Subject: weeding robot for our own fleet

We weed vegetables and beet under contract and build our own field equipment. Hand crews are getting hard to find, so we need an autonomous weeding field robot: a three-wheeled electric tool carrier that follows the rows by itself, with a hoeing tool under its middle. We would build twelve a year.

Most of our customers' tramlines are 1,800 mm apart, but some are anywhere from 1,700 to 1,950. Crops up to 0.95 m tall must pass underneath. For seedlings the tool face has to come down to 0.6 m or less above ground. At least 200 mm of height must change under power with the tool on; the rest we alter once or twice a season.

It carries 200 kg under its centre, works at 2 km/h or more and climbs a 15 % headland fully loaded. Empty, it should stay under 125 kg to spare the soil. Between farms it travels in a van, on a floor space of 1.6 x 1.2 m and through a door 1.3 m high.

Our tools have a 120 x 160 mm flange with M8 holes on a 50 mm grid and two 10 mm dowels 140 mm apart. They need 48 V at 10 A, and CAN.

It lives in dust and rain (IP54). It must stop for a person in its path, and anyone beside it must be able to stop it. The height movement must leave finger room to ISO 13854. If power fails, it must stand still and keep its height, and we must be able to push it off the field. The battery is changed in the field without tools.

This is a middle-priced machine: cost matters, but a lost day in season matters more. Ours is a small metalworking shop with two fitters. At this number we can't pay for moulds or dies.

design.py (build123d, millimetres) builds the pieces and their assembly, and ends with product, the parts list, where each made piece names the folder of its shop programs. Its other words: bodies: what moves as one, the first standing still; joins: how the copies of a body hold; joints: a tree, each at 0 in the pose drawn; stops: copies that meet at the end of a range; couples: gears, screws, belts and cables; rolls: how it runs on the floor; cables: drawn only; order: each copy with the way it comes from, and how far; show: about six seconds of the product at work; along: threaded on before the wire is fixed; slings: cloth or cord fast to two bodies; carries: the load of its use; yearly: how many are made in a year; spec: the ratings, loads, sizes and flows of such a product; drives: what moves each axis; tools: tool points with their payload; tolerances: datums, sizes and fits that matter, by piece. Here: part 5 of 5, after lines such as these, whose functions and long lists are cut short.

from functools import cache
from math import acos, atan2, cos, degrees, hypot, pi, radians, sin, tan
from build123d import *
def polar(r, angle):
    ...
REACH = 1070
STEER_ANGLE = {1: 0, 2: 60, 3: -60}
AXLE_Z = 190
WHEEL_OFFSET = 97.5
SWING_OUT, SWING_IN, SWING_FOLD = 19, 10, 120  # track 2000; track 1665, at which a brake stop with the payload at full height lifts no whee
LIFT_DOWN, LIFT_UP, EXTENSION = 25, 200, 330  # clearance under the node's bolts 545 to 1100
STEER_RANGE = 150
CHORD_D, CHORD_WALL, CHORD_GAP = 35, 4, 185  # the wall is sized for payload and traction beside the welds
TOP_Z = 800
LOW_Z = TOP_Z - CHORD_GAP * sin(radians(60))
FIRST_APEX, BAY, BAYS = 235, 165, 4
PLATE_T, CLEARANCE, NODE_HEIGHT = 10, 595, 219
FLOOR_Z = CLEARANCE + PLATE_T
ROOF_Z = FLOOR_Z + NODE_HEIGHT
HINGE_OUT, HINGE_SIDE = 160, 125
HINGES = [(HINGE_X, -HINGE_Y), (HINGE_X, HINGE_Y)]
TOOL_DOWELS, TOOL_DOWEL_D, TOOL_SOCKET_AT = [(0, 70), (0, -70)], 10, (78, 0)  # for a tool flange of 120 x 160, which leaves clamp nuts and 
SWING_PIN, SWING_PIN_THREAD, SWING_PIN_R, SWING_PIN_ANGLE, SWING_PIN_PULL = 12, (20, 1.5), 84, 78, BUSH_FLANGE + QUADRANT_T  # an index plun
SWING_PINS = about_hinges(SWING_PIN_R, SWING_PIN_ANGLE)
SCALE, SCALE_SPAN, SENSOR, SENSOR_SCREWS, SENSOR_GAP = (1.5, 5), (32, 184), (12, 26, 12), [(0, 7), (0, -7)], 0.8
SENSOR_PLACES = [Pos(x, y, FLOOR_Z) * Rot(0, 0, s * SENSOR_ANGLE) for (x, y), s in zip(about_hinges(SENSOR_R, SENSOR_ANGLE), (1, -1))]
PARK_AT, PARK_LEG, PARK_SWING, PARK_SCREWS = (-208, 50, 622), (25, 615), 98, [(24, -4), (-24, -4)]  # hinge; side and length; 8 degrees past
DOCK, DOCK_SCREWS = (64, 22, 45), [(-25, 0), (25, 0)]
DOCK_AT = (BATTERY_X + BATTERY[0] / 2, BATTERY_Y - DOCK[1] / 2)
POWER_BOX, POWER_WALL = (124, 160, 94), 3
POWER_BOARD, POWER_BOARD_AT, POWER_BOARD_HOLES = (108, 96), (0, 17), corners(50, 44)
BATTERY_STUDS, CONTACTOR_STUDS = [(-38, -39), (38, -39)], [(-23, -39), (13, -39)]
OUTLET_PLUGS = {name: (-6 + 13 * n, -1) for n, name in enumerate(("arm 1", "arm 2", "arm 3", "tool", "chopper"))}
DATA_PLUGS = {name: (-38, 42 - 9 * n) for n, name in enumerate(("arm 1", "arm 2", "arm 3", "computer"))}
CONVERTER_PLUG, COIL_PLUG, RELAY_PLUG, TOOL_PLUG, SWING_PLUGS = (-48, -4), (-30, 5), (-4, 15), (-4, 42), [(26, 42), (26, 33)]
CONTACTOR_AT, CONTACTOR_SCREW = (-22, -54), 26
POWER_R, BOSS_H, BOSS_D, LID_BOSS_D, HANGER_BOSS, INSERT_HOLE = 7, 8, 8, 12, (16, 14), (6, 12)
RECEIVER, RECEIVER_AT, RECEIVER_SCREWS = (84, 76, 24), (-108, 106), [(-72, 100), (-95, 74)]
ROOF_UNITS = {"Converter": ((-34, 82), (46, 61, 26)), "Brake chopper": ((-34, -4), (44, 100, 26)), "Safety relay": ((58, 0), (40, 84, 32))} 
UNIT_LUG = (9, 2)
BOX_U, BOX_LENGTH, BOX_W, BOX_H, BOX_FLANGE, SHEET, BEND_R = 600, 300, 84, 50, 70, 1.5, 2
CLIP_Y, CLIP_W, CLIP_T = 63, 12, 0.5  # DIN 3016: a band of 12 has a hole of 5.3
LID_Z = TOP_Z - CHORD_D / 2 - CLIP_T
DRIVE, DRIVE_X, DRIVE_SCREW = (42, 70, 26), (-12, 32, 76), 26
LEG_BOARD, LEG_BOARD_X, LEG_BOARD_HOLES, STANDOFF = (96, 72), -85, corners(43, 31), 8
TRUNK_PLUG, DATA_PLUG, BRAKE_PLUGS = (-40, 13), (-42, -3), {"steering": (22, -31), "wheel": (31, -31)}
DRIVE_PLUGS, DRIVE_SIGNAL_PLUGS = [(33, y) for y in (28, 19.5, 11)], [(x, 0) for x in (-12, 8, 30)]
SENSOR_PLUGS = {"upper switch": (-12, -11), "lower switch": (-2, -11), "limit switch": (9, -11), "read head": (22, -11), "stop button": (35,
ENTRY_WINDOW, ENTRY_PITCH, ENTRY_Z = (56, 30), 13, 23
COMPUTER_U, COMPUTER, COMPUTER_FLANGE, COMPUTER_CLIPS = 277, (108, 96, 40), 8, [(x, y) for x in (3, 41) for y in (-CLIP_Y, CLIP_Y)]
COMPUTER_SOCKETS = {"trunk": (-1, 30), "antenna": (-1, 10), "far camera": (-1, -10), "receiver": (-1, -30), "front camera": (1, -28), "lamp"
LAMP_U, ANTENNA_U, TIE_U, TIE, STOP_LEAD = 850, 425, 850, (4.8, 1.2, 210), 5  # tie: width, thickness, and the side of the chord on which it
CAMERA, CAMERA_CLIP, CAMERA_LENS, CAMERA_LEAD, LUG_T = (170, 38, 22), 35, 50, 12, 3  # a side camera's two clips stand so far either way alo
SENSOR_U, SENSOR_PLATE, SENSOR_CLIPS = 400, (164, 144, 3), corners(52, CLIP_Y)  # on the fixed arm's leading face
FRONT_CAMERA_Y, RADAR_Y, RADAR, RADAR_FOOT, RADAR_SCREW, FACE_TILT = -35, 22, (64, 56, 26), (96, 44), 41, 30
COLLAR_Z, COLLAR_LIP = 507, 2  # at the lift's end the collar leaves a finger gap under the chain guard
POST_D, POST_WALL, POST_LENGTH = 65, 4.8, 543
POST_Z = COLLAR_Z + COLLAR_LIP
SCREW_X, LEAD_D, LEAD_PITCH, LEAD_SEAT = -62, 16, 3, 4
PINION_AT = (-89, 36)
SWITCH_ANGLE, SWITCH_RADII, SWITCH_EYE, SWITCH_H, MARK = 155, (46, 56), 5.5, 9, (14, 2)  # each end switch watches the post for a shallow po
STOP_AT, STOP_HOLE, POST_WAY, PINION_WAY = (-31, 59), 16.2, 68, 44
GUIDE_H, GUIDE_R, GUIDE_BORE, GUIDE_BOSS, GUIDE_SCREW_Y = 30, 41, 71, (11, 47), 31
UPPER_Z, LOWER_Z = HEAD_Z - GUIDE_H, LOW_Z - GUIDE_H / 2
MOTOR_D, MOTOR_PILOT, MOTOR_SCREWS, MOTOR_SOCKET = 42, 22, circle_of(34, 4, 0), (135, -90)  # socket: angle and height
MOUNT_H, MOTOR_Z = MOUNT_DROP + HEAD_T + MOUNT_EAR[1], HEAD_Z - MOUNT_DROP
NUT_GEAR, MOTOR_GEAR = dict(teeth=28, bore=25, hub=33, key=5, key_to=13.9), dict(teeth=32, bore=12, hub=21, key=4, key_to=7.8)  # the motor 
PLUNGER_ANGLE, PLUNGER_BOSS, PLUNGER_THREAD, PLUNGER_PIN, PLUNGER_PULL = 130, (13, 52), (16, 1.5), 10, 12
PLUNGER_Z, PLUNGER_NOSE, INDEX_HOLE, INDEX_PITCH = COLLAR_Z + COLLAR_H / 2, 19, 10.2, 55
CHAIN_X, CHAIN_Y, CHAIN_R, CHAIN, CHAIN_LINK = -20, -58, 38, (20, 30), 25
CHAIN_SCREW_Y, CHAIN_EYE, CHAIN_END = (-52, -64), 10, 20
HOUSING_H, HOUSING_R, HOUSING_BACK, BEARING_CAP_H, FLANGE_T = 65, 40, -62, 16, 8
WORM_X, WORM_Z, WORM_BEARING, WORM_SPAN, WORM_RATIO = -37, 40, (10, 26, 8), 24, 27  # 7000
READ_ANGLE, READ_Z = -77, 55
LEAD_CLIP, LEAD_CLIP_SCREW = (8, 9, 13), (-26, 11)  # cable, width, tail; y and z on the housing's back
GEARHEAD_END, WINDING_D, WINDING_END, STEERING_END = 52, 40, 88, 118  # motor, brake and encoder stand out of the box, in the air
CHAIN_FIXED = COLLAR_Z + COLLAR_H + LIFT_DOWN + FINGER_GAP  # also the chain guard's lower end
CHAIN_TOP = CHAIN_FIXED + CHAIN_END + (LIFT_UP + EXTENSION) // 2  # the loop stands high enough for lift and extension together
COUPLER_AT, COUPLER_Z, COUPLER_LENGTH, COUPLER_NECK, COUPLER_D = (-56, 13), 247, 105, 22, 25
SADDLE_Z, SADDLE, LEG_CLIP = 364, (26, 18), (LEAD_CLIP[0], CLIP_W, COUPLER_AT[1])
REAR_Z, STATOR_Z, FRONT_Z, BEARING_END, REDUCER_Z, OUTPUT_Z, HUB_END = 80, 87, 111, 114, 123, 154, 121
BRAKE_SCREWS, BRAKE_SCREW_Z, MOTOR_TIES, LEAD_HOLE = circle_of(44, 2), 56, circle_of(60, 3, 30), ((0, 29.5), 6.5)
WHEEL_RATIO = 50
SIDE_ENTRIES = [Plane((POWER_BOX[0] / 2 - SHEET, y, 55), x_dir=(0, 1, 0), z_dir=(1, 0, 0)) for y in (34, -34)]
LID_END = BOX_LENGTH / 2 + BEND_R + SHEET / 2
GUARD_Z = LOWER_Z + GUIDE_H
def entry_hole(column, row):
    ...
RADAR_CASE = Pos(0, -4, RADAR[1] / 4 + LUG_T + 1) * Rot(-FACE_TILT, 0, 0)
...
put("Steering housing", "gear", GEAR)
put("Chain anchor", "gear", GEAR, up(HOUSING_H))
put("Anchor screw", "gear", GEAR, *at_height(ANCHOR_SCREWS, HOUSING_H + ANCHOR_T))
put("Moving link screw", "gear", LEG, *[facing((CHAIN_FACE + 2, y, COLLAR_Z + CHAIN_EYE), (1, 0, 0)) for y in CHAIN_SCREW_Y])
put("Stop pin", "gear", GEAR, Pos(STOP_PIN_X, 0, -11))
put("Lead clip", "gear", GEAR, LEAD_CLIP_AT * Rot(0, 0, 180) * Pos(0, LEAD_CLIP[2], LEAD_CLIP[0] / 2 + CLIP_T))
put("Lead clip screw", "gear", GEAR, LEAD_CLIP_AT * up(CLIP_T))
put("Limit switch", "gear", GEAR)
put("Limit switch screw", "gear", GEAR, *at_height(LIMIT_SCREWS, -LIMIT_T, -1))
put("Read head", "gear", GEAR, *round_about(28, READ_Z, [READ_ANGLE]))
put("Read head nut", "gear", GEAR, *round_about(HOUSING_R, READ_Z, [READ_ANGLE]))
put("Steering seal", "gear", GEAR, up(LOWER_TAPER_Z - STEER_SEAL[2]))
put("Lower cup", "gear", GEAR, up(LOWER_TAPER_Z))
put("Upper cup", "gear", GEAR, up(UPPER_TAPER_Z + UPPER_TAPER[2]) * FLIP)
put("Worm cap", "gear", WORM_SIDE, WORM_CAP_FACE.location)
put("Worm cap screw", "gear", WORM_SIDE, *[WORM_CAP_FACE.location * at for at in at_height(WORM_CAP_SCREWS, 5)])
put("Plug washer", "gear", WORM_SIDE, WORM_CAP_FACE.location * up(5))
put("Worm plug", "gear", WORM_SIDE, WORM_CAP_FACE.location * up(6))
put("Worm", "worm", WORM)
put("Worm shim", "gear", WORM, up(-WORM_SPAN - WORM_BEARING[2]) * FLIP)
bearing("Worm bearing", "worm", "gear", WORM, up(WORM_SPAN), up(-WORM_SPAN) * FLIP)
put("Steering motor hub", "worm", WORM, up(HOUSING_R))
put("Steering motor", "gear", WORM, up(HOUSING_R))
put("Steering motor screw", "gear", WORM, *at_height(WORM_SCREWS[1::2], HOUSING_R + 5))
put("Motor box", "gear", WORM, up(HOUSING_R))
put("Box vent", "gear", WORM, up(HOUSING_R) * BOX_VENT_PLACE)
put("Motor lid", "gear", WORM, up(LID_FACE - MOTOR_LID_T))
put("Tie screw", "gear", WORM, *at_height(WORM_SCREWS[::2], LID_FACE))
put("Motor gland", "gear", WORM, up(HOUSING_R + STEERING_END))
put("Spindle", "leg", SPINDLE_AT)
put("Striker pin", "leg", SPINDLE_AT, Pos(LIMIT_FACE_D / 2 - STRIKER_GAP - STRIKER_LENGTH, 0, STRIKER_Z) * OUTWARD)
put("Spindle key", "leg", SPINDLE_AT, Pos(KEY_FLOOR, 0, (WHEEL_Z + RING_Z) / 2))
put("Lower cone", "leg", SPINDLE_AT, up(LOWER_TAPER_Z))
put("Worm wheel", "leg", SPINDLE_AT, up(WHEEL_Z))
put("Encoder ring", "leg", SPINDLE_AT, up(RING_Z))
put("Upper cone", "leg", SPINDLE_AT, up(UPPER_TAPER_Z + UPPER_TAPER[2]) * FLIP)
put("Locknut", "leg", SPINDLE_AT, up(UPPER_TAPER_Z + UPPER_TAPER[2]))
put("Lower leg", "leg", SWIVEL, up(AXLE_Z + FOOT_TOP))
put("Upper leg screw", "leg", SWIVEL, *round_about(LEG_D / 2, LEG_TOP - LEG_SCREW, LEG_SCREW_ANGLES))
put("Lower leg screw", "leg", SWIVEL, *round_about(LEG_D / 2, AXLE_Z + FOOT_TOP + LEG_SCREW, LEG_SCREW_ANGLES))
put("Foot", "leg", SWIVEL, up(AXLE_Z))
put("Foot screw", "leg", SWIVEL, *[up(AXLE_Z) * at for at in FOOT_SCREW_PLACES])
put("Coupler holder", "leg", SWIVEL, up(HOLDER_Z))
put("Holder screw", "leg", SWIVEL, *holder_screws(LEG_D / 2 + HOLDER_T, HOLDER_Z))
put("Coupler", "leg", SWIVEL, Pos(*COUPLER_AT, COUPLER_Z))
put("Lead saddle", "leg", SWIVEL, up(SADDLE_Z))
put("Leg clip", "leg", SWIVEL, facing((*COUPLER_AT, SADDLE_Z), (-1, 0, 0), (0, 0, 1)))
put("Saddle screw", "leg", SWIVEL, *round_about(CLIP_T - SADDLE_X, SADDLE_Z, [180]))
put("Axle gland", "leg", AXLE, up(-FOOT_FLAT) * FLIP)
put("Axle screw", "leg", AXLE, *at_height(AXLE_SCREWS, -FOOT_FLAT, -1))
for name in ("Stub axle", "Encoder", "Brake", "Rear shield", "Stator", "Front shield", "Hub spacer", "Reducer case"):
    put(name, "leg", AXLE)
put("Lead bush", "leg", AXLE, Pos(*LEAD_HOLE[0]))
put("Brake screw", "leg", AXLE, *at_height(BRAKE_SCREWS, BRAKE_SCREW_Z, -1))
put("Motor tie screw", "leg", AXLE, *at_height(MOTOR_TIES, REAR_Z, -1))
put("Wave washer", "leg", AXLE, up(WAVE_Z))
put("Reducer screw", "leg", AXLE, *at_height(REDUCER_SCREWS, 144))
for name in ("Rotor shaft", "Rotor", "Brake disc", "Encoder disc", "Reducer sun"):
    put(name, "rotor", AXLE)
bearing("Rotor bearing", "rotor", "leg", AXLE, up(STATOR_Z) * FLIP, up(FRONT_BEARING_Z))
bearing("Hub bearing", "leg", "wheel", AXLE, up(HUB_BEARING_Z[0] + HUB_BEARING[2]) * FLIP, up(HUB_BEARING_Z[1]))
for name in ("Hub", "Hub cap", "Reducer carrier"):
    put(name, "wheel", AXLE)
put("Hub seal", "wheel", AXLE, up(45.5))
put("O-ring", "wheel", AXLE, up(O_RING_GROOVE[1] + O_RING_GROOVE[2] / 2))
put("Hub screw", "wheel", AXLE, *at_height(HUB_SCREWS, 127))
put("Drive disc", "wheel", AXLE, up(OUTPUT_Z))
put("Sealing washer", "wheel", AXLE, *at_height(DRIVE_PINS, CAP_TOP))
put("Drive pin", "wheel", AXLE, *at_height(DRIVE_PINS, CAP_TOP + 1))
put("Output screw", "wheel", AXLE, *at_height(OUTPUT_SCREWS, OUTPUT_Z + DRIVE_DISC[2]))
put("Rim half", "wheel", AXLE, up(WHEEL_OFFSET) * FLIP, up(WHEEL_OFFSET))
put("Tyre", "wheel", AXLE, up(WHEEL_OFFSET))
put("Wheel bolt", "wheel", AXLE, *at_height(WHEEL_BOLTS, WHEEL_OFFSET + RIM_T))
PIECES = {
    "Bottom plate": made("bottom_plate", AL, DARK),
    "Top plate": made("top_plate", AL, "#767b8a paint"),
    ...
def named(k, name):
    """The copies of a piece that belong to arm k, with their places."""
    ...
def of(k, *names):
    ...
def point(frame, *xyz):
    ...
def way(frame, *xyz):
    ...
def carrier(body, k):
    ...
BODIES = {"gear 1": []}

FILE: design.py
for name, copies in COPIES.items():
    for n, (_, body, _) in enumerate(copies):
        BODIES.setdefault(body, []).append(f"{name}-{n + 1}")


def joined(k, how, first, second):
    """Copy by copy, or each with the only one."""
    a, b = of(k, first), of(k, second)
    return [[a[n * len(a) // max(len(a), len(b))], b[n * len(b) // max(len(a), len(b))], how] for n in range(max(len(a), len(b)))]


def truss_welds(k):
    """TIG, in a jig."""
    left, right, low = *of(k, "Top chord"), *of(k, "Lower chord")
    faces, rungs = [(low, left), (low, right), (left, right)], of(k, "Rung")
    braces = [(brace, faces[n // BAYS]) for n, brace in enumerate(of(k, "Diagonal"))] + [(rung, faces[min(n // 2, 2)]) for n, rung in enumerate(rungs)]
    head, bulkhead, stiffener = of(k, "Head plate", "Bulkhead", "Stiffener")
    pairs = [(brace, chord) for brace, face in braces for chord in face] + list(zip(of(k, "Chord plug"), (left, right, low))) + list(zip(of(k, "Hoop socket"), (left, right)))
    return [[a, b, "weld"] for a, b in pairs + [(head, left), (head, right), (bulkhead, head), (bulkhead, low), (stiffener, bulkhead), (stiffener, low), (stiffener, head)]]


FRAME_JOINS = [("weld", "Top bar", "Hinge post"), ("weld", "Top bar", "End post"), ("weld", "Lower bar", "Hinge post"), ("weld", "Lower bar", "End post"), ("weld", "Quadrant", "Hinge post"),
               ("weld", "Hinge sleeve", "Top bar"), ("weld", "Hinge sleeve", "Quadrant"), ("press", "Hinge bush", "Hinge sleeve"), ("glue", "Swing scale", "Quadrant")]

# The keyed nut gear and worm wheel, the encoder ring, the rotor and the tube foot are fitted with retaining compound; the stator slides in on thermal paste.
# Screws in metal that stay in have threadlocker. The faces of gear cover, steering gear, motor box, lower leg, foot and stub axle, and the lap of tray and lid, are closed with flange sealant.
LEG_JOINS = [("press", "Tray nut", "Driver tray"), ("press", "Standoff", "Driver tray"), ("snap", "Cable entry", "Driver lid"), ("glue", "Key wiper", "Guide key"), ("glue", "Nut gear", "Lift nut"),
             ("press", "Nut bearing inner", "Lift nut"), ("press", "Thread wiper", "Lift nut"), ("press", "Nut seal", "Gear cover"), ("glue", "Tube foot", "Extension tube"), ("press", "Stop pin", "Steering housing"), ("press", "Steering seal", "Steering housing"),
             ("press", "Lower cup", "Steering housing"), ("press", "Upper cup", "Bearing cap"), ("press", "Lower leg", "Spindle"), ("press", "Foot", "Lower leg"), ("press", "Striker pin", "Spindle"), ("press", "Worm bearing inner", "Worm"),
             ("glue", "Worm wheel", "Spindle"), ("glue", "Encoder ring", "Spindle"), ("glue", "Rotor", "Rotor shaft"), ("press", "Rotor bearing inner", "Rotor shaft"), ("press", "Hub bearing outer", "Hub"), ("press", "Hub seal", "Hub"),
             ("press", "Lead bush", "Rear shield"), ("press", "Cross pin", "Tube foot"), ("press", "Hatch nut", "Driver lid"), ("glue", "Hatch seal", "Hatch"), ("glue", "End seal", "Driver lid"),
             ("press", "Nut bearing outer", "Upper guide"), ("press", "Worm bearing outer", "Steering housing"), ("press", "Head dowel", "Upper guide"), ("press", "Guide dowel", "Lower guide"), ("clamp", "Foot collar", "Post"),
             ("snap", "Coupler", "Coupler holder"), ("press", "Box vent", "Motor box")]
JOINS = [["Hanger insert-1", "Power box-1", "press"], ["Hanger insert-2", "Power box-1", "press"], ["Power entry-1", "Power lid-1", "snap"], ["Power entry-2", "Power box-1", "snap"], ["Power entry-3", "Power box-1", "snap"],
         ["Power seal-1", "Power lid-1", "glue"], ["Status lamp-1", "Lower chord-1", "clamp"], ["Antenna-1", "Lower chord-3", "clamp"]]
CLIPPED_CHORDS = ["Lower chord-1", "Top chord-2", "Lower chord-3", "Top chord-5", "Top chord-1", "Top chord-1", "Lower chord-1", "Lower chord-1"]
JOINS += [[f"Sensor clip-{n}", chord, "clamp"] for n, chord in enumerate(CLIPPED_CHORDS, 1)]
JOINS += [[clip, of(1, "Top chord")[n % 2], "clamp"] for n, clip in enumerate(of(1, "Computer clip"))] + joined(0, "press", "Root dowel", "Root plate")
for k in HINGE:
    JOINS += [join for how, a, b in FRAME_JOINS for join in joined(k, how, a, b)]
    JOINS += [[cap, bar, "press"] for cap, bar in zip(of(k, "Tube cap"), of(k, "Top bar", "Top bar", "End post"))]
    JOINS += [[sleeve, bar, "weld"] for sleeve, bar in zip(of(k, "Crush sleeve"), of(k, "Top bar", "Top bar", "Lower bar"))]
for k in ARM:
    JOINS += truss_welds(k) + [join for how, a, b in LEG_JOINS for join in joined(k, how, a, b)]
    JOINS += [[bush, guide, "press"] for bush, guide in zip(of(k, "Guide bush"), of(k, "Upper guide", "Lower guide"))]
    JOINS += [[clip, of(k, "Top chord")[n % 2], "clamp"] for n, clip in enumerate(of(k, "Box clip"))] + [[*of(k, "Cable tie"), of(k, "Top chord")[1], "tie"]]

JOINTS, STOPS, COUPLES, DRIVES = [], [], [], []
# Swing: 120 Nm on the clamp nut gives 50 kN, and on faces masked from the powder coat, at a friction of 0.2, holds 1100 Nm.
# With the nuts slack the wheels roll the arms round, as far as the swing pins let them. To fold, the tool comes off and the lifts set the node on the
# parking leg; then the pins are pulled, and the arms are rolled on, by their motors or, with the drive pins out, by hand.
PARKING_PAIR = ["Parking leg-1", "Parking bracket-1"]
JOINTS.append({"name": "parking leg", "type": "hinge", "on": "node", "moves": "parking leg 1", "at": list(PARK_AT), "axis": [0, -1, 0], "range": [0, PARK_SWING], "holds_by": PARKING_PAIR})
STOPS += [{"joint": "parking leg", "at": end, "between": PARKING_PAIR} for end in (0, PARK_SWING)]
for n, k in enumerate(HINGE):
    JOINTS += [{"name": f"swing pin {k}", "type": "slide", "on": "node", "moves": f"swing pin {k}", "at": [*SWING_PINS[n], FLOOR_Z], "axis": [0, 0, -1], "range": [0, SWING_PIN_PULL],
                "holds_by": [f"Swing pin-{n + 1}", f"Swing pin body-{n + 1}"]},
               {"name": f"swing {k}", "type": "hinge", "on": "node", "moves": f"arm {k}", "at": [*HINGES[n], TOP_Z], "axis": [0, 0, 1 - 2 * n], "range": [-SWING_FOLD, SWING_OUT],
                "holds_by": [f"Clamp bolt-{n + 1}", f"Quadrant-{n + 1}"], "after": {"parking leg": PARK_SWING, f"swing pin {k}": SWING_PIN_PULL}}]
    STOPS += [{"joint": f"swing {k}", "at": end, "between": [f"Quadrant-{n + 1}", f"Clamp bolt-{n + 1}"]} for end in (-SWING_FOLD, SWING_OUT)]
for k in ARM:
    def joint(name, kind, on, moves, frame, at, axis=(0, 0, 1), **more):
        return {"name": f"{name} {k}", "type": kind, "on": carrier(on, k), "moves": f"{moves} {k}", "at": point(frame, *at), "axis": way(frame, *axis), **more}

    JOINTS += [joint("lift", "slide", "arm", "post", LEG[k], (0, 0, TOP_Z), (0, 0, -1), range=[-LIFT_DOWN, LIFT_UP]),
               joint("lift nut", "hinge", "arm", "nut", LEG[k], (SCREW_X, 0, TOP_Z)),
               joint("lift motor", "hinge", "arm", "pinion", LEG[k], (*PINION_AT, TOP_Z)),
               joint("plunger", "slide", "post", "plunger", LEG[k], (0, 0, PLUNGER_Z), (*polar(1, PLUNGER_ANGLE), 0), range=[0, PLUNGER_PULL], holds_by=of(k, "Plunger pin", "Plunger body")),
               # The plunger's pin carries the leg and backs the clamp, which takes the play and 130 Nm of steering torque. To reset it, the frame lies on a trestle and
               # the wheel on the ground; clamp and plunger are opened, and the leg's own lift slides the post along to the next hole.
               joint("extension", "slide", "post", "gear", LEG[k], (0, 0, POST_Z), (0, 0, -1), range=[0, EXTENSION], holds_by=of(k, "Plunger pin", "Extension tube"),
                     after={f"plunger {k}": PLUNGER_PULL, **({} if k == 1 else {"extension 1": EXTENSION})}),
               joint("steer", "hinge", "gear", "leg", GEAR[k], (0, 0, WORM_Z), range=[-STEER_RANGE - STEER_ANGLE[k], STEER_RANGE - STEER_ANGLE[k]]),
               joint("worm", "hinge", "gear", "worm", WORM[k], (0, 0, 0)),
               joint("wheel", "hinge", "leg", "wheel", AXLE[k], (0, 0, WHEEL_OFFSET), (0, 0, 1 if k == 1 else -1)),
               joint("rotor", "hinge", "leg", "rotor", AXLE[k], (0, 0, WHEEL_OFFSET), (0, 0, 1 if k == 1 else -1))]
    STOPS += [{"joint": f"extension {k}", "at": end, "between": of(k, "Extension tube", "Slide key")} for end in (0, EXTENSION)]
    COUPLES += [{"follows": f"lift nut {k}", "drive": f"lift {k}", "ratio": 360 / LEAD_PITCH, "between": of(k, "Lift nut", "Lead screw"), "unit": True},
                {"follows": f"lift motor {k}", "drive": f"lift nut {k}", "ratio": -NUT_GEAR["teeth"] / MOTOR_GEAR["teeth"], "between": of(k, "Motor gear", "Nut gear")},
                {"follows": f"worm {k}", "drive": f"steer {k}", "ratio": WORM_RATIO * WORM_WAY[k], "between": of(k, "Worm", "Worm wheel"), "unit": True},
                {"follows": f"rotor {k}", "drive": f"wheel {k}", "ratio": WHEEL_RATIO, "between": of(k, "Reducer sun", "Reducer carrier"), "unit": True}]
    # Lift: 5.5 Nm x 28/32 on a 3 mm lead at 28%. Steering: 0.13 Nm x 26 at 81%, x 27 at 55%. Wheel: 1.24 Nm x 50 at 90%; its peak is limited to what the brake holds.
    # The screw locks itself. The worm does not, so its motor has a brake: 0.15 Nm x 26 x 27 holds 105 Nm, twice what a braked wheel puts on it.
    DRIVES += [{"joint": f"lift {k}", "by": of(k, "Lift motor", "Lift motor shaft"), "rated": 2800, "peak": 4000, "speed": 8},
               {"joint": f"steer {k}", "by": of(k, "Steering motor", "Steering motor hub"), "rated": 40, "peak": 105, "speed": 60, "brake": True},
               {"joint": f"wheel {k}", "by": of(k, "Stator", "Rotor"), "rated": 55, "peak": 100, "speed": 210, "brake": True}]
for joint in JOINTS:
    if joint["name"] in ("lift 1", "extension 1"):
        joint.update(on=joint["moves"], moves=joint["on"], axis=[0, 0, 1])


def fit(copies, frame, direction, travel):
    return [{"put": copies, "from": way(frame, *direction), "travel": travel}]


def endwise(k, name, travel, direction=(0, 0, 1), only=slice(None)):
    """Each copy goes in along its own axis; those that share a direction share a step."""
    steps = {}
    for copy, place in list(named(k, name).items())[only]:
        steps.setdefault(tuple(way(place, *direction)), []).append(copy)
    return [{"put": copies, "from": list(direction), "travel": travel} for direction, copies in steps.items()]


def group(name, steps, frame, direction, travel):
    return [{"group": name, "steps": steps}] + fit(["@" + name], frame, direction, travel)


def start(copies):
    return [{"put": copies}]


def banded(copies):
    return [{"put": [copy], "in_place": "opened"} for copy in copies]


def rings(k, name, n):
    return [of(k, name + " inner")[n], of(k, name + " outer")[n]]


ABOVE, BELOW, OUT, IN, LEFT, RIGHT = (0, 0, 1), (0, 0, -1), (1, 0, 0), (-1, 0, 0), (0, 1, 0), (0, -1, 0)


def truss_steps(k):
    arm, diagonals, rungs = ARM[k], of(k, "Diagonal"), of(k, "Rung")
    steps = start(of(k, "Lower chord"))
    for n, slope in enumerate((-1, 1)):
        lean = (0, slope * 0.5, sin(radians(60)))
        steps += fit(diagonals[n * BAYS:(n + 1) * BAYS] + rungs[2 * n:2 * n + 2], arm, lean, 40) + fit(of(k, "Top chord")[n:n + 1], arm, lean, 40)
    steps += fit(diagonals[2 * BAYS:] + rungs[4:], arm, ABOVE, 40) + fit(of(k, "Chord plug"), arm, IN, 50) + fit(of(k, "Hoop socket"), arm, OUT, 50)
    return steps + fit(of(k, "Bulkhead"), arm, OUT, 200) + fit(of(k, "Stiffener"), arm, ABOVE, 170) + fit(of(k, "Head plate"), arm, ABOVE, 40)


def box_steps(k):
    lid = start(of(k, "Driver lid")) + endwise(k, "Hatch nut", 10) + endwise(k, "End seal", 10, BELOW) + endwise(k, "Cable entry", 20)
    hatch = start(of(k, "Hatch")) + endwise(k, "Hatch seal", 10, BELOW)
    return (start(of(k, "Driver tray")) + endwise(k, "Tray nut", 10) + endwise(k, "Standoff", 15, BELOW) + endwise(k, "Servo drive", 60) + endwise(k, "Drive screw", 15)
            + endwise(k, "Leg board", 60) + endwise(k, "Board screw", 50) + group(f"lid {k}", lid, ARM[k], ABOVE, 70) + group(f"hatch {k}", hatch, ARM[k], ABOVE, 20) + endwise(k, "Hatch screw", 15))


def lift_steps(k):
    leg = LEG[k]
    nut = start(of(k, "Lift nut")) + endwise(k, "Thread wiper", 10) + fit(rings(k, "Nut bearing", 0), leg, BELOW, 20) + fit(rings(k, "Nut bearing", 1), leg, ABOVE, 50) + endwise(k, "Nut key", 10, OUT)
    upper = (start(of(k, "Upper guide")) + endwise(k, "Head dowel", 20) + fit(of(k, "Guide bush")[:1], leg, ABOVE, 40) + endwise(k, "Nut shim", 30) + group(f"nut {k}", nut, leg, ABOVE, 40)
             + fit(of(k, "End switch")[:1], leg, BELOW, 20) + endwise(k, "Upper switch screw", 25))
    lower = (start(of(k, "Lower guide")) + endwise(k, "Guide dowel", 20) + fit(of(k, "Guide bush")[1:], leg, ABOVE, 40) + fit(of(k, "End switch")[1:], leg, ABOVE, 20) + endwise(k, "Lower switch screw", 25)
             + endwise(k, "Chain guard", 40, RIGHT) + endwise(k, "Guard screw", 25))
    key = [{"group": f"key {k}", "steps": start(of(k, "Guide key")) + endwise(k, "Key wiper", 10, RIGHT)}, {"put": [f"@key {k}"], "path": [way(leg, 0, 0, GUIDE_H), way(leg, 0, 30, 0)]}]
    motor = start(of(k, "Lift motor", "Lift motor shaft")) + endwise(k, "Motor mount", 30) + endwise(k, "Lift motor screw", 25) + endwise(k, "Motor gear", 30) + endwise(k, "Gear screw", 20)
    return (endwise(k, "Stop button", 50) + endwise(k, "Stop button nut", 40)
            + [{"group": f"upper guide {k}", "steps": upper}, {"put": [f"@upper guide {k}"], "path": [way(leg, 0, 0, -72), way(leg, 200, 0, 0)]}] + endwise(k, "Head screw", 35)
            + [{"group": f"lower guide {k}", "steps": lower}, {"put": [f"@lower guide {k}"], "path": [way(leg, 12, 0, 0), way(leg, 0, 0, -200)]}] + endwise(k, "Nut gear", 40)
            + endwise(k, "Post", 350) + endwise(k, "Bulkhead screw", 32) + key + endwise(k, "Key screw", 25) + fit(of(k, "Foot collar"), leg, BELOW, 40) + endwise(k, "Lead screw", 320)
            + group(f"lift motor {k}", motor, leg, ABOVE, 160) + endwise(k, "Mount screw", 25)
            + group(f"gear cover {k}", start(of(k, "Gear cover")) + endwise(k, "Nut seal", 15, BELOW), leg, ABOVE, 270) + endwise(k, "Cover screw", 30)
            + endwise(k, "Post cap", 40) + endwise(k, "Post cap screw", 20) + endwise(k, "Lead end screw", 40))


def hub_steps(k):
    axle = AXLE[k]
    shaft = start(of(k, "Rotor shaft")) + endwise(k, "Rotor", 50) + fit(rings(k, "Rotor bearing", 0), axle, BELOW, 40) + fit(rings(k, "Rotor bearing", 1), axle, ABOVE, 30)
    cartridge = (shaft + endwise(k, "Rear shield", 40, BELOW) + endwise(k, "Lead bush", 35, BELOW) + endwise(k, "Stator", 60) + endwise(k, "Wave washer", 25) + endwise(k, "Front shield", 40) + endwise(k, "Motor tie screw", 45)
                 + fit(of(k, "Brake", "Brake disc"), axle, BELOW, 40) + fit(of(k, "Encoder", "Encoder disc"), axle, BELOW, 20) + endwise(k, "Brake screw", 40))
    hub = start(of(k, "Hub")) + fit(rings(k, "Hub bearing", 0), axle, BELOW, 40) + endwise(k, "Hub spacer", 60) + fit(rings(k, "Hub bearing", 1), axle, ABOVE, 40) + endwise(k, "Hub seal", 20, BELOW)
    cap = start(of(k, "Hub cap")) + [{"put": of(k, "O-ring"), "from": way(axle, *BELOW), "travel": 10}]
    return (start(of(k, "Stub axle")) + group(f"hub {k}", hub, axle, ABOVE, 100) + group(f"cartridge {k}", cartridge, axle, ABOVE, 80)
            + fit(of(k, "Reducer case", "Reducer sun", "Reducer carrier"), axle, ABOVE, 30) + endwise(k, "Reducer screw", 50) + endwise(k, "Drive disc", 10) + endwise(k, "Output screw", 25)
            + group(f"hub cap {k}", cap, axle, ABOVE, 60) + endwise(k, "Hub screw", 55) + endwise(k, "Sealing washer", 10) + endwise(k, "Drive pin", 25))


def steering_steps(k):
    gear, worm, axle = GEAR[k], WORM[k], AXLE[k]
    spindle = (start(of(k, "Spindle")) + endwise(k, "Striker pin", 20) + endwise(k, "Lower leg", 65, BELOW) + endwise(k, "Upper leg screw", 20)
               + endwise(k, "Foot", 55, BELOW) + endwise(k, "Lower leg screw", 25) + endwise(k, "Foot screw", 25))
    key = [{"put": of(k, "Spindle key"), "path": [way(SWIVEL[k], 6, 0, 0), way(gear, 0, 0, 70)]}]
    extension = start(of(k, "Tube foot")) + endwise(k, "Extension tube", 100) + endwise(k, "Cross pin", 60)
    return (start(of(k, "Steering housing")) + endwise(k, "Stop pin", 20, BELOW) + fit(of(k, "Lower cone", "Lower cup"), gear, BELOW, 40) + endwise(k, "Steering seal", 20, BELOW)
            + group(f"spindle {k}", spindle, gear, BELOW, 100) + key + endwise(k, "Worm wheel", 70) + endwise(k, "Encoder ring", 50)
            + endwise(k, "Bearing cap", 40) + fit(of(k, "Upper cone", "Upper cup"), gear, ABOVE, 30) + endwise(k, "Locknut", 20) + group(f"extension {k}", extension, gear, ABOVE, 20) + endwise(k, "Housing screw", 40)
            + endwise(k, "Worm", 100, BELOW) + fit(rings(k, "Worm bearing", 0), worm, ABOVE, 30) + fit(rings(k, "Worm bearing", 1), worm, BELOW, 25)
            + endwise(k, "Worm shim", 15) + endwise(k, "Worm cap", 20) + endwise(k, "Worm cap screw", 20) + endwise(k, "Plug washer", 10) + endwise(k, "Worm plug", 20) + fit(of(k, "Steering motor", "Steering motor hub"), worm, ABOVE, 30)
            + endwise(k, "Steering motor screw", 125) + endwise(k, "Motor box", 125) + endwise(k, "Motor lid", 70) + endwise(k, "Tie screw", 130) + endwise(k, "Motor gland", 20) + endwise(k, "Box vent", 8)
            + group(f"read head {k}", start(of(k, "Read head")) + endwise(k, "Read head nut", 22, BELOW), gear, (*polar(1, READ_ANGLE), 0), 25)
            + endwise(k, "Limit switch", 50, BELOW) + endwise(k, "Limit switch screw", 30) + endwise(k, "Lead clip", 20) + endwise(k, "Lead clip screw", 20) + endwise(k, "Chain anchor", 30) + endwise(k, "Anchor screw", 20)
            + group(f"hub motor {k}", hub_steps(k), axle, ABOVE, 40) + endwise(k, "Axle screw", 70) + endwise(k, "Axle gland", 20)
            + endwise(k, "Coupler holder", 30, IN) + endwise(k, "Holder screw", 20) + endwise(k, "Coupler", 30, Vector(COUPLER_AT).normalized())
            + endwise(k, "Lead saddle", 20, IN) + endwise(k, "Leg clip", 20) + endwise(k, "Saddle screw", 35))


def frame_steps(k):
    hinge = HINGE[k]
    return (start(of(k, "Hinge post")) + fit(of(k, "Quadrant"), hinge, BELOW, 20) + fit(of(k, "Lower bar"), hinge, OUT, 20) + fit(of(k, "End post"), hinge, OUT, 20) + fit(of(k, "Top bar"), hinge, ABOVE, 20)
            + endwise(k, "Crush sleeve", 40) + endwise(k, "Hinge sleeve", 250) + fit(of(k, "Swing scale"), hinge, ABOVE, 7) + endwise(k, "Hinge bush", 30) + endwise(k, "Tube cap", 20))


def sensor_steps(k):
    """Each clip's nut comes in through the truss beside its sensor, and goes on from behind."""
    steps = banded(of(k, "Sensor clip")) + [{"put": of(k, "Cable tie"), "in_place": "tied"}] + endwise(k, "Row camera", 30, only=slice(1))
    if k == 1:
        front = start(["Sensor plate-1"]) + endwise(k, "Row camera", 30, only=slice(1, 2)) + endwise(k, "Radar", 20) + endwise(k, "Sensor screw", 35) + endwise(k, "Sensor nut", 15)
        steps += group("front sensors", front, ARM[k] * FRONT_FACE, ABOVE, 60)
    nuts = zip(named(k, "Sensor clip nut").items(), (-50, 50, 50, -50, -50, 50))
    return steps + endwise(k, "Sensor clip screw", 35) + [{"put": [copy], "path": [way(at, 0, 0, 7), way(at, aside, 0, 0), way(at, 0, 0, -70)]} for (copy, at), aside in nuts]


def arm_steps(k):
    arm = ARM[k]
    lamp = [{"put": [copy], "path": [way(arm, *move) for move in ((-120, 0, 0), (0, 0, 42), (0, 200, 0))]} for copy in of(k, "Status lamp")]
    steps = truss_steps(k) + lamp + group(f"driver box {k}", box_steps(k), arm, IN, 600) + banded(of(k, "Box clip")) + endwise(k, "Clip screw", 40)
    if k == 1:
        steps += fit(["Computer-1"], arm, LEFT, 200) + banded(of(1, "Computer clip")) + endwise(1, "Computer screw", 40)
    steps += sensor_steps(k) + endwise(k, "Antenna", 40, BELOW) + lift_steps(k) + fit(of(k, "Hoop"), arm, OUT, 60) + endwise(k, "Hoop screw", 300)
    steps += group(f"leg {k}", steering_steps(k) + endwise(k, "Slide key", 15), arm, BELOW, 545) + endwise(k, "Slide key screw", 15)
    steps += fit(of(k, "Plunger body", "Plunger pin"), LEG[k], (*polar(1, PLUNGER_ANGLE), 0), 40) + endwise(k, "Collar screw", 35)
    steps += [{"put": of(k, "Energy chain"), "in_place": "threaded"}] + endwise(k, "Fixed link screw", 20) + endwise(k, "Moving link screw", 30)
    rims = of(k, "Rim half")
    steps += group(f"wheel {k}", start(rims[:1]) + endwise(k, "Tyre", 80) + fit(rims[1:], AXLE[k], ABOVE, 60), AXLE[k], ABOVE, 130) + endwise(k, "Wheel bolt", 80)
    if k in HINGE:
        steps += group(f"frame {k}", frame_steps(k), arm, IN, 30) + endwise(k, "Frame screw", 65)
    return steps


WORLD = NODE[0]
POWER_STEPS = (start(["Power box-1"]) + endwise(0, "Hanger insert", 15) + endwise(0, "Power board", 100) + endwise(0, "Contactor", 100) + endwise(0, "Power screw", 100)
               + group("power lid", start(["Power lid-1"]) + endwise(0, "Power seal", 10, BELOW), POWER[0], ABOVE, 20) + endwise(0, "Power lid screw", 20) + endwise(0, "Power entry", 20))
ROOF_STEPS = (start(["Top plate-1"]) + group("power box", POWER_STEPS, WORLD, BELOW, 20) + endwise(0, "Hanger screw", 30) + endwise(0, "Receiver", 40, BELOW) + endwise(0, "Receiver screw", 25)
              + fit(of(0, *ROOF_UNITS), WORLD, BELOW, 20) + endwise(0, "Unit screw", 40))
ORDER = (start(["Bottom plate-1"]) + group("root plate", start(["Root plate-1"]) + endwise(0, "Root dowel", 20), WORLD, ABOVE, 20) + endwise(0, "Floor screw", 35) + endwise(0, "Hinge pin", 20)
         + endwise(0, "Keeper", 10, only=slice(2)) + endwise(0, "Keeper screw", 25, only=slice(2)) + endwise(0, "Friction washer", 40)
         + endwise(0, "Battery bed", 40) + endwise(0, "Bed screw", 35) + endwise(0, "Battery dock", 20) + endwise(0, "Dock screw", 30) + endwise(0, "Swing sensor", 20) + endwise(0, "Swing sensor screw", 30)
         + endwise(0, "Tool socket", 30, BELOW) + endwise(0, "Tool socket nut", 20)
         + fit(PARKING_PAIR, WORLD, IN, 30) + endwise(0, "Parking screw", 60) + group("fixed arm", arm_steps(1), WORLD, ABOVE, 270) + endwise(0, "Root screw", 40)
         + group("near arm", arm_steps(2), WORLD, ABOVE, 270) + group("far arm", arm_steps(3), WORLD, ABOVE, 270)
         + endwise(0, "Clamp bolt", 50) + endwise(0, "Clamp washer", 28) + endwise(0, "Clamp nut", 25) + [step for n in (1, 2) for step in fit([f"Swing pin body-{n}", f"Swing pin-{n}"], WORLD, BELOW, 25)]
         + group("roof", ROOF_STEPS, WORLD, ABOVE, 200) + endwise(0, "Roof screw", 35)
         + endwise(0, "Keeper", 10, only=slice(2, 4)) + endwise(0, "Keeper screw", 25, only=slice(2, 4))
         + fit(["Battery-1"], WORLD, LEFT, 400) + endwise(0, "Star knob", 40))

# Rails: battery 48 V 25 Ah, 40 A, fused 60 A -> dock -> two cores of 10 mm2, on M5 studs -> power board -> contactor (a resistor charges the bus first) -> a 15 A fuse and a
#        power trunk (2 x 2.5 mm2) for each arm, and 10 A each for the tool socket and the brake chopper, which burns what a full or parted battery cannot take.
#        converter 24 V 4 A, taken ahead of the contactor -> computer, safety relay, sensors and the drives' logic, in the ten-core data trunks with CAN and the stop lines.
#        The tool's 24 V, for its logic, has a resettable fuse of 0.5 A. CAN is a star, terminated with 60 ohms on the power board.
# In each driver box the leg board feeds three servo drives (10 A, 25 A peak): lift motor and encoder by the black lead; steering motor, its encoder and its brake by the grey
# loop; hub motor, its encoder and its brake by the grey hybrid lead and coupler. The leg board makes each brake's 24 V (0.21 and 0.33 A) and switches it, and takes the
# two end switches, the steering read head and the twin limit switch. The swing read heads go to the power board.
# Receiver and lamp, each of the three cameras (its own Ethernet cable, with power) and the radio antenna (coax) plug straight into the computer.
# The front camera finds the rows ahead; the two side cameras watch the crop behind the tool and beside it. The radar has its 24 V from the safety relay, and its two outputs
# go to that relay's second input. It trips for a person within 1.5 m of the leading wheel; the robot stops within 0.2 m. In any other direction it only creeps, led by the handset.
# Stop: two loops, A and B, each through one contact of the three buttons and of the radio stop, end at the safety relay. If either opens, or the radar trips, it drops the contactor
# and both SAFE lines. These are the two safe-torque-off inputs of all nine drives and of the tool, and each opens a switch in series with the brake coils, so the
# brakes close whatever the bus and the drives do. It closes again only on a reset from the radio handset, and only if the contactor's mirror contact shows it open.
# The energy chain runs from the lower guide to the steering housing, and covers the 555 of lift and extension; no lead is touched when a leg is reset.
# Cables are tied to the braces and at both ends of the energy chain; of the ties only the stop button's is drawn
CABLES = []
BLACK_LEAD, GREY_LEAD, BLUE_LEAD, RED_LEAD = "black rubber", "#c4c6c8 plastic", "#3aa5dc plastic", "#7a1a1e plastic"
WHEEL_LOOP = {1: [(-155, 50, 415), (-155, 30, 385)], 2: [(-135, -20, 410), (-105, -70, 385)], 3: [(-125, 45, 405), (-85, 95, 385)]}
STEERING_LEAD = {1: [(14, -90, 73, (-0.3, -1, 0))], -1: [(28, -90, 70, (1, -0.2, 0)), (52, -10, 60, LEFT), (30, 60, 64)]}  # straight to the motor, or round the housing to the worm's other end


def via(body, frame, *spots):
    """Points on one body; a spot is (x, y, z), or (x, y, z, direction)."""
    return [(body, point(frame, *s[:3]), way(frame, *s[3]) if len(s) > 3 else None) for s in spots]


def cable(d, finish, points):
    through = []
    for n, (body, at, direction) in enumerate(points):
        legs = [Vector(b[1]) - Vector(a[1]) for a, b in zip(points[max(n - 1, 0):n + 1], points[max(n - 1, 0) + 1:n + 2])]
        heading = Vector(direction) if direction else sum((v.normalized() for v in legs), Vector())
        through.append([body, at, [round(v, 4) for v in heading.normalized()]])
    CABLES.append({"d": d, "finish": finish, "through": through})


def box_entry(k, end, column, row):
    """Through a hole of a driver box, toward the leg; end is -1 at the root and 1 at the leg."""
    y, z = entry_hole(column, row)
    return via(carrier("arm", k), TRAY[k], *[(end * LID_END + dx, y, ENTRY_Z + z, OUT) for dx in (-5, 5)])


def power_entry(entry, column, row):
    """Out of the power box: entry 0 is in its lid, 1 and 2 are the upper and lower one in its side."""
    frame = POWER[0] * (SIDE_ENTRIES[entry - 1].location if entry else up(POWER_BOX[2]))
    return via("node", frame, *[(*entry_hole(column, row), z, ABOVE) for z in (-5, 6)])


def power_plug(plug):
    return via("node", POWER[0], (POWER_BOARD_AT[0] + plug[0], POWER_BOARD_AT[1] + plug[1], POWER_WALL + BOSS_H + 11, ABOVE))


def computer_socket(name):
    end, y = COMPUTER_SOCKETS[name]
    return via("node", ARM[1], *[(COMPUTER_U + end * (COMPUTER[0] / 2 + out), y, LID_Z - COMPUTER[2] / 2, (-end, 0, 0)) for out in (10, -4)])


def unit_side(name, side, along=0):
    """Into a side of one of the units under the top plate."""
    (x, y), (width, _, high) = ROOF_UNITS[name]
    return via("node", WORLD, (x + side * width / 2, y + along, ROOF_Z - high / 2, (-side, 0, 0)))


def unit_end(name):
    """Into such a unit's end at +y."""
    (x, y), (_, length, high) = ROOF_UNITS[name]
    return via("node", WORLD, (x, y + length / 2 - UNIT_LUG[0] - 0.5, ROOF_Z - high / 2, RIGHT))


def through_chain(k, y, z):
    """Out of the truss at height z, and over the energy chain, in its lane y, to the steering gear."""
    inner, outer, bend = CHAIN_X - CHAIN_R, CHAIN_X + CHAIN_R, 28
    return (via(carrier("arm", k), LEG[k], (-255, y + 30, z), (-200, y - 14, z - 26), (-158, y - 10, 672), (-126, y, 600), (inner - bend, y, CHAIN_FIXED - 10, OUT), (inner, y, CHAIN_FIXED - 10 + bend, ABOVE),
                (inner, y, CHAIN_TOP, ABOVE), (CHAIN_X, y, CHAIN_TOP + CHAIN_R, OUT), (outer, y, CHAIN_TOP, BELOW))
            + via(f"gear {k}", LEG[k], (outer, y, COLLAR_Z + CHAIN_END, BELOW), (outer, y, COLLAR_Z, BELOW)))


for k in ARM:
    arm, gear_body, leg_body, leg, gear_at, tray = carrier("arm", k), f"gear {k}", f"leg {k}", LEG[k], GEAR[k], TRAY[k]
    top, gland_end, side = SHEET + DRIVE[2], -HOUSING_R - STEERING_END - 22, WORM_WAY[k]

    def from_drive(n, y):
        return via(arm, tray, (DRIVE_X[n] + 14, y, top + 3, OUT), *([(DRIVE_X[2] + 20, y, top + 6 + 4 * n, OUT)] if n < 2 else []))

    def from_plug(plug):
        return via(arm, tray, (LEG_BOARD_X + plug[0], plug[1], STANDOFF + 10, ABOVE))

    def from_board(sensor, y, z):
        return from_plug(SENSOR_PLUGS[sensor]) + via(arm, tray, (LEG_BOARD_X + 55, y, z, OUT), (DRIVE_X[2] + 22, y, z, OUT))

    for n, x in enumerate(DRIVE_X):
        y = DRIVE_PLUGS[n][1]
        cable(4, RED_LEAD, from_plug(DRIVE_PLUGS[n]) + via(arm, tray, (LEG_BOARD_X + 45, y + 4, top + 8 + 4 * n, OUT), (x - 14, 25, top + 1.5, (1, 0, -0.5))))
        cable(3, BLUE_LEAD, from_plug(DRIVE_SIGNAL_PLUGS[n]) + via(arm, tray, (LEG_BOARD_X + 48, -3.5 * n, top + 7, OUT), (x - 14, -3.5 * n, top + 1.5, (1, 0, -0.3))))
    for n, plug in enumerate(BRAKE_PLUGS.values(), 1):
        cable(3, RED_LEAD, from_plug(plug) + via(arm, tray, (LEG_BOARD_X + 53, -27 - 4 * n, top + 5, OUT), (DRIVE_X[n] - 16, -26 - 3 * n, top + 5, OUT), (DRIVE_X[n] + 12, 10 * n - 18, top + 3)))
    cable(7, BLACK_LEAD, from_drive(0, 14) + box_entry(k, 1, 3, 1) + via(arm, leg, (-230, 25, 730), (-170, 68, 712), (-128, 70, 703))
          + via(arm, leg * Pos(*PINION_AT), (*polar(WINDING_D / 2 - 5, MOTOR_SOCKET[0]), MOTOR_Z + MOTOR_SOCKET[1], (*polar(-1, MOTOR_SOCKET[0]), 0))))
    cable(6, GREY_LEAD, from_drive(1, -6.5) + box_entry(k, 1, 1, 1) + through_chain(k, -67.5, 756)
          + via(gear_body, gear_at, *STEERING_LEAD[side], (WORM_X + 8, side * gland_end, WORM_Z + 40, (-0.3, -side, 0)), (WORM_X + 2, side * (gland_end - 20), WORM_Z + 20, BELOW),
                (WORM_X, side * gland_end, WORM_Z, (0, side, 0)), (WORM_X, side * (gland_end + 28), WORM_Z, (0, side, 0))))
    # From its clip on the housing to its clip on the leg, the wheel's lead has some 280 of free loop: enough to wind round the leg either way.
    clip = (HOUSING_BACK - CLIP_T - LEAD_CLIP[0] / 2, LEAD_CLIP_SCREW[0], LEAD_CLIP_SCREW[1] + LEAD_CLIP[2])
    cable(8, GREY_LEAD, from_drive(2, 6.5) + box_entry(k, 1, 2, 1) + through_chain(k, -50, 760)
          + via(gear_body, gear_at, (26, -54, 40), (10, -70, 2), (-40, -88, 3), (-67, -62, 12), *[(clip[0], clip[1] + dy, clip[2], LEFT) for dy in (-7, 7)], (-95, 16, 20, (-1, 0.15, -0.1)))
          + via(leg_body, leg, *WHEEL_LOOP[k]) + via(leg_body, SWIVEL[k], (COUPLER_AT[0] - 26, COUPLER_AT[1], SADDLE_Z + 30, OUT), (*COUPLER_AT, SADDLE_Z + CLIP_W / 2, BELOW), (*COUPLER_AT, COUPLER_Z + COUPLER_LENGTH, BELOW)))
    cable(8, BLACK_LEAD, via(leg_body, SWIVEL[k], (*COUPLER_AT, COUPLER_Z, BELOW), (-70, 5, AXLE_Z + 22, (0, -0.2, -1)), (-48, 0, AXLE_Z, OUT), (54, 0, AXLE_Z, OUT)))
    for dx in (-1.2, 1.2):
        cable(2, RED_LEAD, via(leg_body, AXLE[k], (dx, 5, 42, ABOVE), (dx, 14, 51, LEFT), (dx, 21, 51, LEFT), (dx, LEAD_HOLE[0][1], 60, ABOVE), (dx, LEAD_HOLE[0][1], STATOR_Z + 4, ABOVE)))
    cable(2, BLACK_LEAD, via(leg_body, AXLE[k], (0, -5, 42, ABOVE), (0, -14, 51, RIGHT), (0, -21, 51, RIGHT), (0, -29, 60, ABOVE), (0, -26, 70, (0, 1, 1))))
    cable(4, BLACK_LEAD, from_board("read head", -14, 40) + box_entry(k, 1, 1, 0) + through_chain(k, -62, 747)
          + via(gear_body, gear_at, (20, -70, 64), (*polar(60, READ_ANGLE), READ_Z, (*polar(-1, READ_ANGLE), 0))))
    cable(4, BLACK_LEAD, from_board("limit switch", -19.5, 40) + box_entry(k, 1, 0, 0) + through_chain(k, -57, 742) + via(gear_body, gear_at, (32, -62, 40), (5, -62, 2), (-49, -25, -6, (-0.44, 0.9, 0))))
    tail, inward = polar(POST_D / 2 + 31, SWITCH_ANGLE), (*polar(-1, SWITCH_ANGLE), 0)
    cable(4, BLACK_LEAD, from_board("upper switch", -25, 40) + box_entry(k, 1, 0, 1)
          + via(arm, leg, (-235, 12, 738), (-170, 76, 724), (-112, 76, 722, OUT), (-66, 56, 728), (*polar(POST_D / 2 + 29, SWITCH_ANGLE), UPPER_Z - SWITCH_H, ABOVE)))
    cable(4, BLACK_LEAD, from_board("lower switch", 1, 44) + box_entry(k, 1, 2, 0) + via(arm, leg, (-225, 8, 725), (-168, 50, 678), (-118, 56, 666, OUT), (-84, 42, GUARD_Z + 5, inward), (*tail, GUARD_Z + 5, inward)))
    cable(STOP_LEAD, BLACK_LEAD, from_board("stop button", 7, 45) + box_entry(k, 1, 3, 0) + via(arm, leg, (-272, 45, 764))
          + via(arm, ARM[k] * TIE_AT, *[((CHORD_D + STOP_LEAD) / 2, 0, along, ABOVE) for along in (-8, 100)]) + via(arm, leg, (-80, 76, 765), (-48, 68, 742), (*STOP_AT, COVER_Z - 34, ABOVE)))


def trunk_end(k, column, plug):
    return box_entry(k, -1, column, 0) + via(carrier("arm", k), TRAY[k], (LEG_BOARD_X + plug[0], plug[1], STANDOFF + 11, (1, 0, -0.3)))


COIL = [(-180 - 1.8 * n, -170 + 26 * sin(n * pi / 2) - n, 715 + 50 * cos(n * pi / 2)) for n in range(17)]
for s, stud in zip((-1, 1), CONTACTOR_STUDS):
    cable(8, RED_LEAD, power_plug(stud) + via("node", POWER[0], (stud[0] - 6, -24, 62, ABOVE), (CONTACTOR_AT[0] + 9 * s, CONTACTOR_AT[1], POWER_WALL + BOSS_H + 58, (-0.2 * s, -1, -0.6))))
cable(4, BLACK_LEAD, power_plug(COIL_PLUG) + via("node", POWER[0], (-32, -8, 44), (CONTACTOR_AT[0] - 8, CONTACTOR_AT[1] + 18, 44, RIGHT)))
for row, (stud, finish, over) in enumerate(zip(BATTERY_STUDS, (RED_LEAD, BLACK_LEAD), ([(-36, -6, 48), (10, -8, 46), (36, -36, 48)], [(34, -26, 52)]))):
    cable(8, finish, power_plug(stud) + via("node", POWER[0], *over) + power_entry(2, 1, row)
          + via("node", WORLD, (2 + 9 * row, -92 - 8 * row, 680), (-8 + 6 * row, -70, 646 - 14 * row), (-40, DOCK_AT[1], 640 - 12 * row, IN), (DOCK_AT[0] + DOCK[0] / 2, DOCK_AT[1], 640 - 12 * row, IN)))
cable(9, BLACK_LEAD, power_plug(OUTLET_PLUGS["arm 1"]) + power_entry(0, 0, 1) + via("node", WORLD, (-145, -195, 735, IN), (-190, -130, 700)) + via("node", ARM[1], (255, 25, 705), (330, 6.5, 708, OUT), (385, 6.5, 718)) + trunk_end(1, 2, TRUNK_PLUG))
cable(7, BLUE_LEAD, power_plug(DATA_PLUGS["arm 1"]) + power_entry(0, 1, 1) + via("node", WORLD, (-135, -200, 770, IN), *COIL, (-225, -100, 745)) + via("node", ARM[1], (262, 45, 716), (330, -6.5, 718, OUT), (385, -6.5, 722)) + trunk_end(1, 1, DATA_PLUG))
cable(7, "#b8a63a plastic", power_plug(DATA_PLUGS["computer"]) + power_entry(0, 2, 1) + via("node", WORLD, (-120, -205, 700), (-175, -150, 690), (-192, -66, 735)) + computer_socket("trunk"))
# The trunks and leads of the swinging arms hang in a bight, which folding takes up.
cable(9, BLACK_LEAD, power_plug(OUTLET_PLUGS["arm 2"]) + power_entry(2, 3, 1) + via("node", WORLD, (12, -102, 724), (38, -62, 700), (66, -88, 695)) + via("arm 2", ARM[2], (175, -20, 735), (300, -6.5, 730, OUT)) + trunk_end(2, 2, TRUNK_PLUG))
cable(7, BLUE_LEAD, power_plug(DATA_PLUGS["arm 2"]) + power_entry(1, 0, 1) + via("node", WORLD, (14, -102, 750), (44, -55, 722), (76, -85, 716)) + via("arm 2", ARM[2], (175, 0, 750), (300, 6.5, 744, OUT)) + trunk_end(2, 1, DATA_PLUG))
cable(9, RED_LEAD, power_plug(OUTLET_PLUGS["arm 3"]) + power_entry(1, 2, 0) + via("node", WORLD, (10, -85, 792), (16, -45, 813, LEFT), (16, 30, 813, LEFT), (20, 52, 760), (30, 45, 695), (52, 90, 682))
      + via("arm 3", ARM[3], (200, 6.5, 710), (320, 6.5, 690, OUT)) + trunk_end(3, 2, TRUNK_PLUG))

cable(7, BLUE_LEAD, power_plug(DATA_PLUGS["arm 3"]) + power_entry(1, 2, 1) + via("node", WORLD, (22, -88, 780), (30, -45, 813, LEFT), (30, 30, 813, LEFT), (38, 50, 770), (50, 42, 712), (72, 85, 700))
      + via("arm 3", ARM[3], (200, -6.5, 725), (320, -6.5, 710, OUT)) + trunk_end(3, 1, DATA_PLUG))
for n, (s, hole, way_there) in enumerate(((-1, (2, 2, 0), [(12, -72, 700)]), (1, (1, 1, 0), [(2, -78, 772), (2, 30, 772, LEFT), (2, 56, 735)]))):
    cable(4, BLACK_LEAD, power_plug(SWING_PLUGS[n]) + power_entry(*hole) + via("node", WORLD, *way_there, (12, 52 * s, 645, BELOW)) + via("node", SENSOR_PLACES[n], (2, -34 * s, 6, (0, s, 0)), (2, -SENSOR[1] / 2 * s, 6, (0, s, 0))))
cable(6, BLACK_LEAD, power_plug(OUTLET_PLUGS["chopper"]) + power_entry(1, 3, 0) + via("node", WORLD, (-2, -84, 806), (2, -46, 811, LEFT)) + unit_side("Brake chopper", 1, -20))
cable(5, RED_LEAD, power_plug(CONVERTER_PLUG) + via("node", POWER[0], (-30, 30, 55)) + power_entry(1, 3, 1) + via("node", WORLD, (2, -106, 803), (6, -60, 800, LEFT), (4, 58, 806, LEFT)) + unit_side("Converter", 1))
cable(8, BLACK_LEAD, power_plug(RELAY_PLUG) + power_entry(1, 1, 1) + via("node", WORLD, (24, -100, 766), (56, -56, 766), (58, -24, ROOF_Z - ROOF_UNITS["Safety relay"][1][2], ABOVE)))
for d, finish, plug, hole, s in ((9, BLACK_LEAD, OUTLET_PLUGS["tool"], (2, 3, 0), -1), (6, BLUE_LEAD, TOOL_PLUG, (1, 0, 0), 1)):
    cable(d, finish, power_plug(plug) + power_entry(*hole) + via("node", WORLD, (4, -76, 742 + 12 * s), (36, -14 + 10 * s, 720 + 10 * s), (TOOL_SOCKET_AT[0], 5 * s, CLEARANCE + 19, BELOW)))
cable(4, BLACK_LEAD, via("node", WORLD, (RECEIVER_AT[0] - RECEIVER[0] / 2, 132, ROOF_Z - 12, IN), (-188, 128, 795), (-196, 106, 768), (-196, 55, 762)) + computer_socket("receiver"))
cable(4, BLACK_LEAD, via("node", ARM[1], (LAMP_U - 17, 0, LOW_Z + 52, IN), (790, 0, 700), (700, 0, 690, IN), (470, 0, 690, IN), (400, -4, 708)) + computer_socket("lamp"))


def from_camera(n, side):
    k, body, place = COPIES["Row camera"][n]
    return via(body, place, (0, side * CAMERA_LEAD, 0, BELOW), (0, side * CAMERA_LEAD, -14, BELOW))


def over_battery(n):
    """From arm 3 across the node, and round the root plate into the fixed arm."""
    return via("node", WORLD, (62 + 8 * n, 72, 730), (44 + 8 * n, 62, 756), (-4, 122 + 7 * n, 806), (-60, 152 + 7 * n, 812, IN), (-158, 152 + 7 * n, 812, IN), (-192, 138 + 7 * n, 775), (-190, 100, 752 - 8 * n), (-188, 40 - 15 * n, 750 - 6 * n))


cable(6, BLACK_LEAD, from_camera(0, 1) + via("node", ARM[1], (585, 12, 712, IN), (480, 12, 704, IN), (400, 20, 712)) + computer_socket("near camera"))
cable(6, BLACK_LEAD, from_camera(1, -1) + via("arm 3", ARM[3], (440, -16, 712), (320, -20, 728, IN), (200, -20, 745)) + over_battery(0) + computer_socket("far camera"))
cable(6, BLACK_LEAD, from_camera(2, 1) + via("node", ARM[1], (378, -24, 735)) + computer_socket("front camera"))
cable(6, BLACK_LEAD, via("node", ARM[1] * FRONT_FACE * Pos(0, RADAR_Y, SENSOR_PLATE[2]) * RADAR_CASE, (-RADAR[0] / 2, 0, RADAR[2] / 2, IN))
      + via("node", WORLD, (-280, 118, 740), (-205, 160, 785), (-158, 166, 812, OUT), (-60, 166, 812, OUT), (4, 140, 808), (50, 84, 808)) + unit_end("Safety relay"))
cable(5, BLACK_LEAD, via("arm 3", ARM[3], (ANTENNA_U, 7, LOW_Z - 24, LEFT), (ANTENNA_U - 15, 32, LOW_Z), (370, 16, 715), (320, 16, 735, IN), (200, 12, 750)) + over_battery(1) + computer_socket("antenna"))


def all_three(name, values):
    return {f"{name} {k}": value for k, value in zip(ARM, values)}


TANGENT = round(degrees(atan2(HINGE_SIDE, REACH - HINGE_OUT))) - STEER_ANGLE[2]
SHOW = [{"move": {"roll": 500}, "seconds": 1},
        {"move": {**all_three("lift", [LIFT_UP] * 3), "roll": 1000}, "seconds": 1.2},
        {"move": all_three("steer", (90, TANGENT, -TANGENT)), "seconds": 0.8},
        {"move": {"swing 2": -SWING_IN, "swing 3": -SWING_IN}, "seconds": 1},
        {"move": {"swing 2": SWING_OUT, "swing 3": SWING_OUT}, "seconds": 1},
        {"move": all_three("steer", (0, -SWING_OUT, SWING_OUT)), "seconds": 0.7},
        {"move": {**all_three("lift", [0] * 3), "roll": 1500}, "seconds": 1.2}]

PAYLOAD = 200
product = {
    "name": "Three-wheeled autonomous weeding field robot",
    "yearly": 12,
    "pieces": PIECES,
    "bodies": BODIES,
    "joins": JOINS,
    "joints": JOINTS,
    "stops": STOPS,
    "couples": COUPLES,
    "drives": DRIVES,
    "slings": [[f"Energy chain-{k}", carrier("arm", k), f"gear {k}"] for k in ARM],
    "rolls": {"along": [0, 1, 0], "wheels": [[f"wheel {k}", f"Tyre-{k}"] for k in ARM]},
    "tools": [{"on": "Bottom plate-1", "at": [0, 0, CLEARANCE], "payload_kg": PAYLOAD}],
    "carries": [{"on": ["Bottom plate-1"], "newtons": round(PAYLOAD * 9.81)}],
    "cables": CABLES,
    "order": ORDER,
    "show": SHOW,
    # Before coating, the node is screwed together on its hinge pins, and each root dowel's hole is drilled and reamed through both plates; the three stay a set.
    "tolerances": {"together": [["Root plate", "Bottom plate"], ["Root plate", "Top plate"]]},
    "spec": {"grams": 110000, "volts": 48, "watts": 1900, "ip": 54},
}
